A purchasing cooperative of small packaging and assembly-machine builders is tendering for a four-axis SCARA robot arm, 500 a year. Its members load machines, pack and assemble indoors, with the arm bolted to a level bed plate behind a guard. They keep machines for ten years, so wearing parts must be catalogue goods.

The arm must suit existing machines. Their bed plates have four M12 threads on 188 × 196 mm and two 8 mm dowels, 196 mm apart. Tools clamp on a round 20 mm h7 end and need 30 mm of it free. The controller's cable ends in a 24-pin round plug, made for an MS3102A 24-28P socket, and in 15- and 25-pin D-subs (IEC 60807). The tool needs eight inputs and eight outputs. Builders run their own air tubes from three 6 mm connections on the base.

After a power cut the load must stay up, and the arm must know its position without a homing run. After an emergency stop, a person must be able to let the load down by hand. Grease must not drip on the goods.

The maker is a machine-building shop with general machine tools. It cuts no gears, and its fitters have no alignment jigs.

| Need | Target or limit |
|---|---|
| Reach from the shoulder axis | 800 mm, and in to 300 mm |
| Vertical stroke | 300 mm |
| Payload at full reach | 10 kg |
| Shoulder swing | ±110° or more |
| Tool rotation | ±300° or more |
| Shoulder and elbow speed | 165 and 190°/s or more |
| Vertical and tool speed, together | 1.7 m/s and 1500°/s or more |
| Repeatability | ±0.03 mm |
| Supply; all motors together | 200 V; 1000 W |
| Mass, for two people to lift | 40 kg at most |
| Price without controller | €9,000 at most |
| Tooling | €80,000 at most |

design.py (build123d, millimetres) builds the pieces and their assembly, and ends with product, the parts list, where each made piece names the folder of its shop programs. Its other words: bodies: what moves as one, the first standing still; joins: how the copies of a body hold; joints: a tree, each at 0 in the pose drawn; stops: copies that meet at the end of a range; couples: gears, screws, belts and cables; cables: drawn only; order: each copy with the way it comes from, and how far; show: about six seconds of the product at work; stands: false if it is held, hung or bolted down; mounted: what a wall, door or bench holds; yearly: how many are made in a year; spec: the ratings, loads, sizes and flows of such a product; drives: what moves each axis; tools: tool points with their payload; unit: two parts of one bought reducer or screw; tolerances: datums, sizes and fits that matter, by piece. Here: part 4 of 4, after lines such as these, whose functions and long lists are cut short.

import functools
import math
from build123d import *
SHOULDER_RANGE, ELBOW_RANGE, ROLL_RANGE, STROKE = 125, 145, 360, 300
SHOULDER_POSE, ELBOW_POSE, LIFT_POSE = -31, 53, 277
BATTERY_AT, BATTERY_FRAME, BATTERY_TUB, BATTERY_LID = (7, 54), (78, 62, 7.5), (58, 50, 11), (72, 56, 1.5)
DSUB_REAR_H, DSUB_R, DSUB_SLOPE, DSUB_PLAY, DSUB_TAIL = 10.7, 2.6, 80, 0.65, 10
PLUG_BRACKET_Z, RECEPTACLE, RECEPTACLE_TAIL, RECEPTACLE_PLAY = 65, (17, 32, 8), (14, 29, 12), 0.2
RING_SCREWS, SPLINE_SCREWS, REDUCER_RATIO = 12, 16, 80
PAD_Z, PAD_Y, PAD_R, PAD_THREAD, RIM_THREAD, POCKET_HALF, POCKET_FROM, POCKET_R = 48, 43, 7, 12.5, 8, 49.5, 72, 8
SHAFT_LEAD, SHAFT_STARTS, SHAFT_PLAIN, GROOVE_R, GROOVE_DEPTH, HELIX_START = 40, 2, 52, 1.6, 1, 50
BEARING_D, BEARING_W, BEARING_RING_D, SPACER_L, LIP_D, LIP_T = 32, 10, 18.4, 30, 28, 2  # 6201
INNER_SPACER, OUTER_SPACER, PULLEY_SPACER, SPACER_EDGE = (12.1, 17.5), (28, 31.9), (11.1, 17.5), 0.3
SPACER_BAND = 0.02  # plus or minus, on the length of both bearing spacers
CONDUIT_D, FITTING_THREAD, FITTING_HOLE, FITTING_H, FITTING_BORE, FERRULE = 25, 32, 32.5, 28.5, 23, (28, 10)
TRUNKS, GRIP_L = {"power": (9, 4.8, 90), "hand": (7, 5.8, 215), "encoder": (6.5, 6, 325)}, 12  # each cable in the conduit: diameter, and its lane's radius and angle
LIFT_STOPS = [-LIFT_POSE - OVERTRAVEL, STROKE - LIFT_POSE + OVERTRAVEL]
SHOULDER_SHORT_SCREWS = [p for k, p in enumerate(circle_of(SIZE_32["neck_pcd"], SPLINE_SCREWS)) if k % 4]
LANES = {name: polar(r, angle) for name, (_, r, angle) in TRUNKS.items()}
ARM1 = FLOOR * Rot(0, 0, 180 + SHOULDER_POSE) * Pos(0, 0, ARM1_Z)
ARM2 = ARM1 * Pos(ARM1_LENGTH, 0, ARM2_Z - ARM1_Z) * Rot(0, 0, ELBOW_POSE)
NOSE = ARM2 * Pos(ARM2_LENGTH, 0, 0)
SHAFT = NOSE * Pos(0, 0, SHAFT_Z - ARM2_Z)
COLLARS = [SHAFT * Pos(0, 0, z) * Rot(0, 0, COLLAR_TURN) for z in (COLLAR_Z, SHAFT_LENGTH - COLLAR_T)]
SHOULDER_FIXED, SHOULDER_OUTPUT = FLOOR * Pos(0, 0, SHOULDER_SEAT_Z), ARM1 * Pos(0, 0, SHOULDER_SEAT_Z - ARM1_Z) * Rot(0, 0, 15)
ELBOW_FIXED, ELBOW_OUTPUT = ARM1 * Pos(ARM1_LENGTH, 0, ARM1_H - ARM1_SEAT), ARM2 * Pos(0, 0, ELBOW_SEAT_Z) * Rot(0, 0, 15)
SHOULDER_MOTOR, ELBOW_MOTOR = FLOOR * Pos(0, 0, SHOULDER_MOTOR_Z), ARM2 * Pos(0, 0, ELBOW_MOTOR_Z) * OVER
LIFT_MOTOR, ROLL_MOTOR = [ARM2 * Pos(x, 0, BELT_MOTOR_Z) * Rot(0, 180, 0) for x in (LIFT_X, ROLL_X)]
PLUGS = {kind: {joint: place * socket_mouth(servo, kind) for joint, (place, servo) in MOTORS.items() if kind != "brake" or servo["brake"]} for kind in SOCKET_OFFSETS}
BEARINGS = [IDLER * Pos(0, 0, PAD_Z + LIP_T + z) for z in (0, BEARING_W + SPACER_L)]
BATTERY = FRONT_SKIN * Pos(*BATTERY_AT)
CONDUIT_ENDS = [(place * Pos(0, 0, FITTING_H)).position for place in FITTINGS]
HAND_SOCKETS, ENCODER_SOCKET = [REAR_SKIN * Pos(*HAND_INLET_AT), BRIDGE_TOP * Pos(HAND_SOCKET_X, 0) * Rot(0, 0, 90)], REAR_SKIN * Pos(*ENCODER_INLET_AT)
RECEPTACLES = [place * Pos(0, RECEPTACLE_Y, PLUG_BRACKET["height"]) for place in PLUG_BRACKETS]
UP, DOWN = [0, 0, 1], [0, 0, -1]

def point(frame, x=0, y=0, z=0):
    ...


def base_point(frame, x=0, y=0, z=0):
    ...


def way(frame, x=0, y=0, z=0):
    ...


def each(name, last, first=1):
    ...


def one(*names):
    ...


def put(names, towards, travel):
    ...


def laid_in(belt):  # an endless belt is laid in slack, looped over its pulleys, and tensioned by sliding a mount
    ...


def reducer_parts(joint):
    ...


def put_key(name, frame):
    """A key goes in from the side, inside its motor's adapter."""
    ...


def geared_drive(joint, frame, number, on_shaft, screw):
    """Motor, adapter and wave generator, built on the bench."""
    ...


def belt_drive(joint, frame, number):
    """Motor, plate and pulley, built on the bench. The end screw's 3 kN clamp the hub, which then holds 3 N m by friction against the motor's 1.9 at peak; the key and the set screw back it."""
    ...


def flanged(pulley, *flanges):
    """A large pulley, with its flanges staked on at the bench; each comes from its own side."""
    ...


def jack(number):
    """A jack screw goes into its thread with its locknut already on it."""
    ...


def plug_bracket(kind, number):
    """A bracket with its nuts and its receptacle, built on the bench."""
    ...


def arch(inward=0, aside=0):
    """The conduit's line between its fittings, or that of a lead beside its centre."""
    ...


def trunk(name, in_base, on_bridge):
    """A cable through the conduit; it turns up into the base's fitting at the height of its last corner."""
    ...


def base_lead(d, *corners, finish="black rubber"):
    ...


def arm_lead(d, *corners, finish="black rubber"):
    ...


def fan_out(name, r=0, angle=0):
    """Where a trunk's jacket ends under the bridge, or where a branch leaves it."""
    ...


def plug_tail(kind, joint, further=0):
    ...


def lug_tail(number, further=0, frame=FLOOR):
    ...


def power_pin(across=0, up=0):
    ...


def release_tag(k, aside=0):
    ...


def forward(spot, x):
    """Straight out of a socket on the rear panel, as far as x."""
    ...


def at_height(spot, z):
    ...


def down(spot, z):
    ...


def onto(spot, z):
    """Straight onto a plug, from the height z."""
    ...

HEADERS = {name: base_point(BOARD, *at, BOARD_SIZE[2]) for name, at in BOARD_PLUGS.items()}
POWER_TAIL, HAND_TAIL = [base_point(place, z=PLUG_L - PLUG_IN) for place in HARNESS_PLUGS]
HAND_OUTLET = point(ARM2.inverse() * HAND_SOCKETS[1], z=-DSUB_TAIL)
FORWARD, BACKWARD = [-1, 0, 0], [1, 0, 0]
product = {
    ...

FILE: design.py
    "bodies": {
        "base": one("Base"),
        "shoulder rotor": one("Shoulder rotor", "Shoulder key", "Shoulder wave generator", "End washer", "End screw"),
        "first arm": one("First arm", "Shoulder bearing outer ring", "Shoulder flexspline", "Shoulder flange seal", "Access plug", "Elbow circular spline", "Elbow bearing inner ring", "Elbow spline seal")
        + each("Shoulder ring screw", RING_SCREWS) + each("Arm cap", 2) + each("Arm cap screw", 8) + each("Bumper", 2) + each("Stop screw", 2) + each("Elbow spline screw", SPLINE_SCREWS),
        "second arm": one("Second arm", "Cover", "Bridge", "Elbow bearing outer ring", "Elbow flexspline", "Elbow flange seal", "Elbow adapter", "Elbow adapter seal", "Elbow stator", "Elbow encoder",
                          "Lift stator", "Lift brake", "Lift encoder", "Roll stator", "Roll brake", "Roll encoder", "Screw nut bearing", "Spline nut bearing", "Nut bracket", "Bearing holder", "Outer spacer",
                          "Bearing retainer", "Lift belt", "Roll belt", "Spline belt", "Brake release button")
        + each("Elbow ring screw", RING_SCREWS) + each("Elbow adapter screw", 4) + each("Rim screw", 4) + each("Well screw", 4) + each("Bridge screw", 4) + each("Clinch nut", 4)
        + each("Screw nut screw", 6) + each("Bracket screw", 4) + each("Spline nut screw", 6) + each("Bearing outer ring", 2) + each("Retainer screw", 3)
        + each("Drain plug", 4) + each("Motor plate", 2) + each("Motor plate screw", 8) + each("Holder screw", 4) + each("Motor screw", 8, 5) + each("Belt motor screw", 8) + each("Jack screw", 3) + each("Jack nut", 3)
        + each("Motor plug", 4, 2) + each("Encoder plug", 4, 2) + each("Brake plug", 2) + each("Brake varistor", 2) + each("Jack post", 6, 5) + each("Socket nut", 10, 9)
        + ["Motor seal-2", "Conduit fitting-2", "Ferrule-2", "Cord grip-2", "Fitting nut-2", "Signal socket-2", "Panel nut-4", "Earth washer-3", "Earth lug-3", "Earth screw-3"],
        "elbow rotor": one("Elbow rotor", "Motor key", "Input shaft", "Input key", "Input screw", "Elbow wave generator") + ["End washer-2"],
        "spline nut": one("Spline nut", "Spline pulley") + each("Large flange", 2) + each("Pulley screw", 8, 5),
        "shaft": one("Shaft", "Collar", "Threaded collar") + each("Collar screw", 2),
        "screw nut": one("Screw nut", "Screw pulley", "Small flange", "Buffer") + each("Pulley screw", 4),
        "lift rotor": one("Lift rotor", "Lift motor pulley", "Set screw", "Pulley spacer") + ["Motor key-2", "End washer-5", "End screw-4"],
        "idler": one("Pinion shaft", "Pinion", "Pinion key", "Idler pulley", "Idler key", "Inner spacer") + each("Bearing inner ring", 2) + each("End washer", 4, 3) + each("End screw", 3, 2) + ["Large flange-3"],
        "roll rotor": one("Roll rotor", "Roll motor pulley") + ["Motor key-3", "Set screw-2", "Pulley spacer-2", "End washer-6", "End screw-5"],
    },

    "joins": [
        *[[collar, "Shaft-1", "clamp"] for collar in one("Collar", "Threaded collar")],
        # the dowels are m6 in H7 holes, with retaining compound, and are drawn size on size
        *[[pin, "Base-1", "press"] for pin in each("Plate dowel", 2)],
        *[[pulley, flange, "stake"] for pulley, flange in zip(one("Spline pulley", "Spline pulley", "Idler pulley", "Screw pulley"), each("Large flange", 3) + one("Small flange"))],
        *[[f"Brake varistor-{k}", f"Brake plug-{k}", "crimp"] for k in (1, 2)],
        # clinch nuts and standoffs hold by the sheet that flows into their grooves
        *[[clinch, "Bridge-1", "press"] for clinch in each("Clinch nut", 4)],
        *[[clinch, sheet, "press"] for k, sheet in enumerate(("Plug bracket-1", "Plug bracket-2", "Rear panel-1"), 1) for clinch in each("Small clinch nut", 2 * k, 2 * k - 1)],
        *[[standoff, "Rear panel-1", "press"] for standoff in each("Standoff", 4)],
        # each plug also has a thumb latch
        *[[f"{kind.title()} plug-{k}", f"{joint.title()} {part}-1", "press"] for kind, part in (("motor", "stator"), ("encoder", "encoder"), ("brake", "brake")) for k, joint in enumerate(PLUGS[kind], 1)],
        *[[f"{kind} plug-1", f"{kind} receptacle-1", "press"] for kind in ("Power", "Hand")],
        ["Power receptacle-1", "Plug bracket-1", "snap"],
        ["Hand receptacle-1", "Plug bracket-2", "snap"],
        ["Access plug-1", "First arm-1", "snap"],
        *[[plug, "Second arm-1", "snap"] for plug in each("Drain plug", 4)],
        ["Buffer-1", "Screw nut-1", "glue"],
        ["Battery lid-1", "Battery case-1", "snap"],
    ],
    "joints": [
        {"name": "shoulder", "type": "hinge", "on": "base", "moves": "first arm", "at": point(SHOULDER_FIXED, z=26), "axis": UP, "range": [-SHOULDER_RANGE - SHOULDER_POSE, SHOULDER_RANGE - SHOULDER_POSE]},
        {"name": "elbow", "type": "hinge", "on": "first arm", "moves": "second arm", "at": point(ELBOW_FIXED, z=21), "axis": UP, "range": [-ELBOW_RANGE - ELBOW_POSE, ELBOW_RANGE - ELBOW_POSE]},
        {"name": "roll", "type": "hinge", "on": "second arm", "moves": "spline nut", "at": point(NOSE), "axis": UP, "range": [-ROLL_RANGE, ROLL_RANGE]},
        # from stop to stop; the controller keeps the overtravel free, which leaves the 300 mm stroke
        {"name": "lift", "type": "slide", "on": "spline nut", "moves": "shaft", "at": point(NOSE), "axis": UP, "range": LIFT_STOPS},
        {"name": "shoulder rotor", "type": "hinge", "on": "base", "moves": "shoulder rotor", "at": point(SHOULDER_MOTOR), "axis": UP},
        *[{"name": body, "type": "hinge", "on": "second arm", "moves": body, "at": point(frame), "axis": UP}
          for body, frame in (("elbow rotor", ELBOW_MOTOR), ("screw nut", NOSE * Pos(0, 0, PAD_Z)), ("lift rotor", LIFT_MOTOR), ("idler", BEARINGS[0]), ("roll rotor", ROLL_MOTOR))],
    ],
    # the ranges of shoulder and elbow are the controller's; 3 degrees further the bumpers meet the stop block, and the second arm's lug the stop screws.
    # With the shoulder past 90 degrees the controller lets the elbow fold toward the base only to 140, which keeps the second arm 13 mm off the conduit
    "stops": [
        {"joint": "lift", "at": LIFT_STOPS[0], "between": ["Threaded collar-1", "Buffer-1"]},
        {"joint": "lift", "at": LIFT_STOPS[1], "between": ["Collar-1", "Spline nut-1"]},
    ],
    "couples": [
        {"follows": "shoulder rotor", "drive": "shoulder", "ratio": -REDUCER_RATIO, "between": one("Shoulder wave generator", "Shoulder flexspline"), "unit": True},
        {"follows": "elbow rotor", "drive": "elbow", "ratio": -REDUCER_RATIO - 1, "between": one("Elbow wave generator", "Elbow circular spline"), "unit": True},
        # the screw nut and its motor also turn with the roll, degree for degree at the nut, to keep the shaft's height
        {"follows": "screw nut", "drive": "lift", "ratio": -360 / SHAFT_LEAD, "between": one("Screw nut", "Shaft"), "unit": True},
        {"follows": "lift rotor", "drive": "screw nut", "between": one("Lift motor pulley", "Screw pulley"), "belt": "Lift belt-1"},
        {"follows": "idler", "drive": "roll", "between": one("Pinion", "Spline pulley"), "belt": "Spline belt-1"},
        {"follows": "roll rotor", "drive": "idler", "between": one("Roll motor pulley", "Idler pulley"), "belt": "Roll belt-1"},
    ],
    # Ratings: each servo's torque through its gearing, with an efficiency of 0.8 in a reducer and 0.9 in belts and nuts; three times that at peak,
    # but twice on the roll, whose amplifier is limited: the spline belt then pulls 367 N, and 232 N under the roll's brake, of the 420 N that it may
    "drives": [
        {"joint": "shoulder", "by": one("Shoulder stator", "Shoulder rotor"), "rated": 81, "peak": 243, "speed": 187.5},
        {"joint": "elbow", "by": one("Elbow stator", "Elbow rotor"), "rated": 41, "peak": 122, "speed": 217.5},
        {"joint": "lift", "by": one("Lift stator", "Lift rotor"), "rated": 169, "peak": 507, "speed": 2000, "brake": True, "with": "roll"},
        {"joint": "roll", "by": one("Roll stator", "Roll rotor"), "rated": 7, "peak": 14, "speed": 1700, "brake": True},
    ],
    "tools": [{"on": "Shaft-1", "at": point(SHAFT), "payload_kg": 10}],
    # Supply, from the controller (200 to 240 V, 1.4 kVA), which holds the breaker and each output's fuse. Its two-channel stop circuit first brakes all axes with their motors,
    # then cuts the drives and the brake output, and shorts each motor through a resistor, by contacts that also close when the mains fail, so that a released shaft only sinks slowly:
    #   amplifier 1, 200 V three-phase, 2.4 A (7.2 peak): power socket (4 pins with its earth core), lead of 4 x 0.75 mm2, shoulder motor
    #   amplifiers 2 to 4, 200 V three-phase, 1.5 A (4.5 peak) each: power socket (12 pins with their earth cores), power plug, power trunk of 16 x 0.5 mm2, elbow, lift and roll motors
    #   brake output, 24 V 0.8 A: power socket (2 pins with its return), power trunk, the release button's closed contact, and a lead each to the roll and the lift brake
    #   release supply, 24 V 0.8 A, which the stop circuit doesn't cut, backed up by a 24 V 1.2 Ah battery in the control cabinet: power socket (1 pin), power trunk, the release button's open contact, and so to both brakes while it is held
    #   suppressors: a varistor in each brake's plug stays across its coil wherever the button stands; it takes the coil's 0.15 J (3.7 J allowed) at about 55 V, so the brake still closes fast
    #   protective earth: power socket (3 pins, which makes 22 of its 24), a lead each to the rear panel and the base, and the power trunk to the second arm
    #   encoder supply, 5 V 0.4 A, and four serial pairs: encoder socket, battery board, a lead to the shoulder's encoder and the encoder trunk of 5 pairs of 0.14 mm2 to the other three
    #   back-up, three AA cells, 4.5 V 0.3 mA: battery board, through 100 ohms (45 mA at most) and a diode to the same lead and trunk; change the cells with the controller on
    #   hand, 24 V 2 A with 8 inputs and 8 outputs: signal socket on the rear panel, hand plug, hand trunk of 2 x 0.5 and 16 x 0.14 mm2, signal socket on the bridge
    #   air, three 6 mm lines at 6 bar: through the unions on the air bracket; the user lays the tubes from there to the hand, tied along the outside of the conduit
    # The three trunks fill 43 % of the conduit's 20 mm bore. The loops in the base let the rear panel come 120 mm off, to be unplugged.
    # The first entry is the conduit, a hose round the trunks
    "cables": [
        {"d": CONDUIT_D, "finish": "glossy black plastic", "through": [["base", list(CONDUIT_ENDS[0]), UP], *arch(), ["second arm", list(CONDUIT_ENDS[1]), DOWN]]},
        # motors
        base_lead(5.5, power_pin(12), (126, 62, 110), (126, 62, 20), (35.5, 62, 20), *onto(plug_tail("motor", "shoulder"), 40)),
        base_lead(TRUNKS["power"][0], power_pin(), base_point(RECEPTACLES[0], z=-RECEPTACLE_TAIL[2])),
        trunk("power", [*forward(POWER_TAIL, 55), (55, LANES["power"][1], 70)], [fan_out("power")]),
        arm_lead(4, *down(fan_out("power", 3.1, 320), 143), *onto(plug_tail("motor", "elbow"), 130)),
        arm_lead(4, *down(fan_out("power", 3.1, 160), 139), (10, 40, 139), (240, 40, 139), *onto(plug_tail("motor", "lift"), 139)),
        arm_lead(4, *down(fan_out("power", 3.1, 75), 151), (12, 28, 149), (60, 28, 140), *onto(plug_tail("motor", "roll"), 130)),
        # release button and brakes
        arm_lead(3, *down(fan_out("power", 3.1, 245), 152), *onto(release_tag(-0.5), 152)),
        arm_lead(3, *down(release_tag(1, 1.5), 153), (-10, 36, 157), (60, 36, 157), *onto(plug_tail("brake", "roll"), 150)),
        arm_lead(3, *down(release_tag(1, -1.5), 141), (-21, -36, 141), (200, -36, 146), *onto(plug_tail("brake", "lift"), 150)),
        # earth
        base_lead(2.5, *forward(power_pin(-12), 135), (135, 30, 92), lug_tail(0, 8.5), lug_tail(0), finish="green rubber"),
        base_lead(2.5, power_pin(10, -9), (136, 62, 101), (136, 62, 15), (110, 48, 15), (75, 48, 15), (75, 30, 15), lug_tail(1, 15), lug_tail(1), finish="green rubber"),
        arm_lead(2, *down(fan_out("power"), 130), at_height(lug_tail(2, 10, ARM2), 130), lug_tail(2, 10, ARM2), lug_tail(2, 0, ARM2), finish="green rubber"),
        # encoders and their back-up
        base_lead(5, *forward(base_point(ENCODER_SOCKET, z=-DSUB_TAIL), 134), *forward(HEADERS["controller"], 134)[::-1]),
        base_lead(4, *forward(HEADERS["shoulder"], 62), (62, -58, 27), (122, -58, 27), (122, -13, 42), plug_tail("encoder", "shoulder")),
        trunk("encoder", [*forward(HEADERS["arm"], 70), (70, LANES["encoder"][1], 60)], [fan_out("encoder")]),
        arm_lead(3, *down(fan_out("encoder", 1.7, 150), 133), at_height(plug_tail("encoder", "elbow", 14), 133), plug_tail("encoder", "elbow", 14), plug_tail("encoder", "elbow")),
        arm_lead(3, *down(fan_out("encoder", 1.7, 270), 153), (50, -40, 153), (200, -40, 153), plug_tail("encoder", "lift", 25), plug_tail("encoder", "lift")),
        arm_lead(3, *down(fan_out("encoder", 1.7, 30), 153), plug_tail("encoder", "roll", 20), plug_tail("encoder", "roll")),
        base_lead(3, base_point(BATTERY, z=-BATTERY_TUB[2]), base_point(BATTERY, z=-26), (-53, 48, 51), (-20, 48, 51), (-20, 48, 110), (10, 48, 110), (10, 48, 51), (90, 48, 51),
                  *forward(HEADERS["battery"], 120)[::-1], finish="red rubber"),
        # the hand
        base_lead(TRUNKS["hand"][0], base_point(HAND_SOCKETS[0], z=-DSUB_TAIL), base_point(RECEPTACLES[1], z=-RECEPTACLE_TAIL[2])),
        trunk("hand", [*forward(HAND_TAIL, 52), (52, LANES["hand"][1], 82)], [at_height(fan_out("hand"), 145), *onto(HAND_OUTLET, 145)]),
    ],
    "order": [
        {"put": one("Base")},
        *[{"put": [f"Earth {part}-2"], "path": [[0, 0, 10], [45, 0, 0]]} for part in ("washer", "lug")], put(["Earth screw-2"], UP, 150),
        put(each("Plate dowel", 2), UP, 20), put(one("Shoulder plate"), UP, 30), put(each("Plate screw", 4), UP, 30),
        put(one("Stop block"), UP, 30), put(each("Block screw", 2), UP, 60),
        {"group": "first arm", "steps": [
            {"put": one("First arm")}, put(one("Shoulder flange seal"), DOWN, 20), put(reducer_parts("Shoulder"), DOWN, 20), put(each("Shoulder ring screw", RING_SCREWS), DOWN, 55),
            put(one("Shoulder spline seal"), DOWN, 10), put(each("Bumper", 2), DOWN, 25), put(each("Stop screw", 2), UP, 25)]},
        put(["@first arm"], UP, 60), put(each("Shoulder spline screw", len(SHOULDER_SHORT_SCREWS)), DOWN, 170),
        geared_drive("Shoulder", SHOULDER_MOTOR, 1, [put_key("Shoulder key", SHOULDER_MOTOR)], "End screw"), put(["@Shoulder drive"], DOWN, 175), put(each("Shoulder adapter screw", 4), DOWN, 170),
        put(["Motor plug-1"], DOWN, 110), {"put": ["Encoder plug-1"], "path": [[8, 0, 0], [115, 0, 0]]},
        put(one("Hatch"), DOWN, 15), put(each("Hatch screw", 4), DOWN, 20),
        {"group": "second arm", "steps": [
            {"put": one("Second arm")}, put(each("Drain plug", 4), DOWN, 15), put(one("Elbow flange seal"), DOWN, 45), put(reducer_parts("Elbow"), DOWN, 45),
            put(each("Elbow ring screw", RING_SCREWS), DOWN, 50), put(one("Elbow spline seal"), DOWN, 10)]},
        put(["@second arm"], UP, 40), put(each("Elbow spline screw", SPLINE_SCREWS), DOWN, 90), put(one("Access plug"), DOWN, 25),
        put(["Arm cap-1"], way(ARM1, -1), 15), put(each("Arm cap screw", 4), way(ARM1, -1), 15),
        put(["Arm cap-2"], way(ARM1, 1), 15), put(each("Arm cap screw", 8, 5), way(ARM1, 1), 15),
        geared_drive("Elbow", ELBOW_MOTOR, 2, [put_key("Motor key", ELBOW_MOTOR), put(one("Input shaft"), DOWN, 35), put(one("Input key"), way(ELBOW_MOTOR, x=1), 15)], "Input screw"),
        put(["@Elbow drive"], UP, 85), put(each("Elbow adapter screw", 4), UP, 110),
        put(one("Spline nut", "Spline nut bearing"), UP, 115), put(each("Spline nut screw", 6), DOWN, 55),
        # the spline belt goes down with its pulley, looped between the flanges
        flanged("Spline pulley", *each("Large flange", 2)), {"group": "belted pulley", "steps": [{"put": ["@Spline pulley"]}, laid_in("Spline belt")]},
        put(["@belted pulley"], UP, 60), put(each("Pulley screw", 8, 5), UP, 60),
        {"group": "holder", "steps": [
            {"put": one("Bearing holder")}, put(one("Bearing inner ring", "Bearing outer ring"), UP, 60), put(one("Outer spacer"), UP, 50), put(one("Inner spacer"), UP, 50),
            put(["Bearing inner ring-2", "Bearing outer ring-2"], UP, 20), put(one("Bearing retainer"), UP, 10), put(each("Retainer screw", 3), UP, 20), *jack(2), *jack(3)]},
        flanged("Idler pulley", "Large flange-3"),
        {"group": "idler", "steps": [
            {"put": one("Pinion shaft")}, put(one("Pinion key", "Idler key"), way(ARM2, 1), 15), put(one("Pinion"), DOWN, 25), put(["End washer-3"], DOWN, 10), put(["End screw-2"], DOWN, 20),
            put(["@Idler pulley"], UP, 80), put(["@holder"], UP, 60), put(["End washer-4"], UP, 15), put(["End screw-3"], UP, 25)]},
        laid_in("Roll belt"), put(["@idler"], UP, 70), put(each("Holder screw", 4), UP, 70),
        belt_drive("Roll", ROLL_MOTOR, 2), put(["@Roll drive"], UP, 110), put(each("Motor plate screw", 8, 5), UP, 140),
        flanged("Screw pulley", "Small flange-1"),
        {"group": "shaft", "steps": [
            {"put": one("Shaft", "Screw nut", "Screw nut bearing")}, put(one("Nut bracket"), UP, 340), put(each("Screw nut screw", 6), UP, 40), put(one("Buffer"), UP, 310),
            *jack(1), put(["@Screw pulley"], DOWN, 170), put(each("Pulley screw", 4), DOWN, 170)]},
        # with the lift belt still slack, the shaft is run through its stroke, which centres the bracket; its screws are tightened a little at each pass, and then hold 1.8 kN sideways
        laid_in("Lift belt"), put(["@shaft"], UP, 220), put(each("Bracket screw", 4), UP, 45),
        belt_drive("Lift", LIFT_MOTOR, 1), put(["@Lift drive"], UP, 110), put(each("Motor plate screw", 4), UP, 140),
        # the harness is built on the bench, on the bridge, with both fittings and all its plugs
        {"group": "bridge", "steps": [
            {"put": one("Bridge")}, put(each("Clinch nut", 4), DOWN, 125), put(["Conduit fitting-2", "Ferrule-2", "Cord grip-2"], UP, 25), put(["Fitting nut-2"], DOWN, 125),
            put(["Brake release button-1", "Signal socket-2"], UP, 25), put(["Panel nut-4"], DOWN, 125), put(each("Jack post", 6, 5), UP, 15), put(each("Socket nut", 10, 9), DOWN, 125)]},
        *[{"group": f"brake plug {k}", "steps": [{"put": [f"Brake plug-{k}"]}, put([f"Brake varistor-{k}"], UP, 20)]} for k in (1, 2)],
        put(each("Motor plug", 4, 2), UP, 120), put(["@brake plug 1", "@brake plug 2"], UP, 120),
        *[put([f"Earth {part}-3"], UP, 25) for part in ("washer", "lug", "screw")],
        *[{"put": [f"Encoder plug-{k}"], "path": [way(PLUGS["encoder"][joint], z=8), [0, 0, 60]]} for k, joint in enumerate(("elbow", "lift", "roll"), 2)],
        put(["@bridge"], UP, 80), put(each("Bridge screw", 4), UP, 125),
        # the conduit's base end is still free, and goes through the cover's window; then its plugs go one by one down the base's hole and through the locknut.
        # The fitting drops in without turning, and is held by its flats while the locknut is tightened through the open rear end, so the trunks aren't twisted
        put(one("Cover"), UP, 330), put(each("Rim screw", 4) + each("Well screw", 4), UP, 160),
        put(one("Conduit fitting", "Ferrule", "Cord grip"), UP, 30), {"put": one("Fitting nut"), "path": [[0, 0, -12], [55, 0, 0]]},
        {"group": "rear panel", "steps": [
            {"put": one("Rear panel")}, put(each("Standoff", 4), BACKWARD, 15), put(each("Small clinch nut", 6, 5), FORWARD, 15), put(one("Power socket", "Signal socket", "Encoder socket"), BACKWARD, 25),
            put(each("Socket screw", 4) + each("Jack post", 4), BACKWARD, 30), put(each("Socket nut", 8), FORWARD, 25), put(one("Earth screw"), BACKWARD, 15),
            *[put(one(f"Earth {part}"), FORWARD, 20) for part in ("washer", "lug", "nut")], put(one("Battery board"), FORWARD, 20), put(each("Board screw", 4), FORWARD, 20),
            plug_bracket("Power", 1), plug_bracket("Hand", 2), put(["@Power bracket", "@Hand bracket"], FORWARD, 25), put(one("Air bracket"), BACKWARD, 15),
            put(each("Rear bracket screw", 6), BACKWARD, 30), put(each("Air union", 3), [0, 1, 0], 25), put(each("Panel nut", 3), [0, -1, 0], 25),
            put(one("Power plug", "Hand plug"), FORWARD, 15)]},
        put(["@rear panel"], BACKWARD, 90), put(each("Panel screw", 12, 7), BACKWARD, 20),
        {"group": "front panel", "steps": [{"put": one("Front panel")}, put(one("Battery case"), FORWARD, 20), put(each("Battery case screw", 4), BACKWARD, 20)]},
        put(["@front panel"], FORWARD, 25), put(each("Panel screw", 6), FORWARD, 20), put(each("Cell", 3), FORWARD, 25), put(one("Battery lid"), FORWARD, 15),
        put(one("Collar"), DOWN, 55), put(one("Threaded collar"), UP, 20), put(each("Collar screw", 2), way(COLLARS[0], y=-1), 30),
        {"put": each("Floor bolt", 2), "path": [[0, 0, 31], [0, -40, 0]]}, {"put": each("Floor bolt", 4, 3), "path": [[0, 0, 31], [0, 40, 0]]},
    ],
    "show": [
        {"move": {"shoulder": 75, "elbow": -5, "roll": 90}, "seconds": 1},
        {"move": {"lift": -150}, "seconds": 0.5},
        {"move": {"lift": 10}, "seconds": 0.5},
        {"move": {"shoulder": -20, "elbow": -115, "roll": -180}, "seconds": 1.5},
        {"move": {"lift": -150}, "seconds": 0.5},
        {"move": {"roll": 200}, "seconds": 0.6},
        {"move": {"lift": 0}, "seconds": 0.5},
        {"move": {"shoulder": 0, "elbow": 0, "roll": 0}, "seconds": 1.2},
    ],
    # both rings of each idler bearing are clamped, so the two spacers are equally long within the bearings' axial play
    "tolerances": {name: {"general": "ISO 2768-mK", "datums": [[(bore + outside) / 4, 0, 0]], "features": [{"at": [(bore + outside) / 4, 0, SPACER_L], "place": SPACER_BAND}]}
                   for name, (bore, outside) in (("Inner spacer", INNER_SPACER), ("Outer spacer", OUTER_SPACER))},
    "stands": False,
    # the feet stand on the user's bed plate, which takes the four bolts and isn't drawn
    "mounted": one("Base") + each("Floor bolt", 4),
    "spec": {"grams": 33000, "volts": 200, "watts": 1000, "loads": [{"on": "Shaft-1", "newtons": 100, "way": DOWN, "at": point(SHAFT)}]},
}
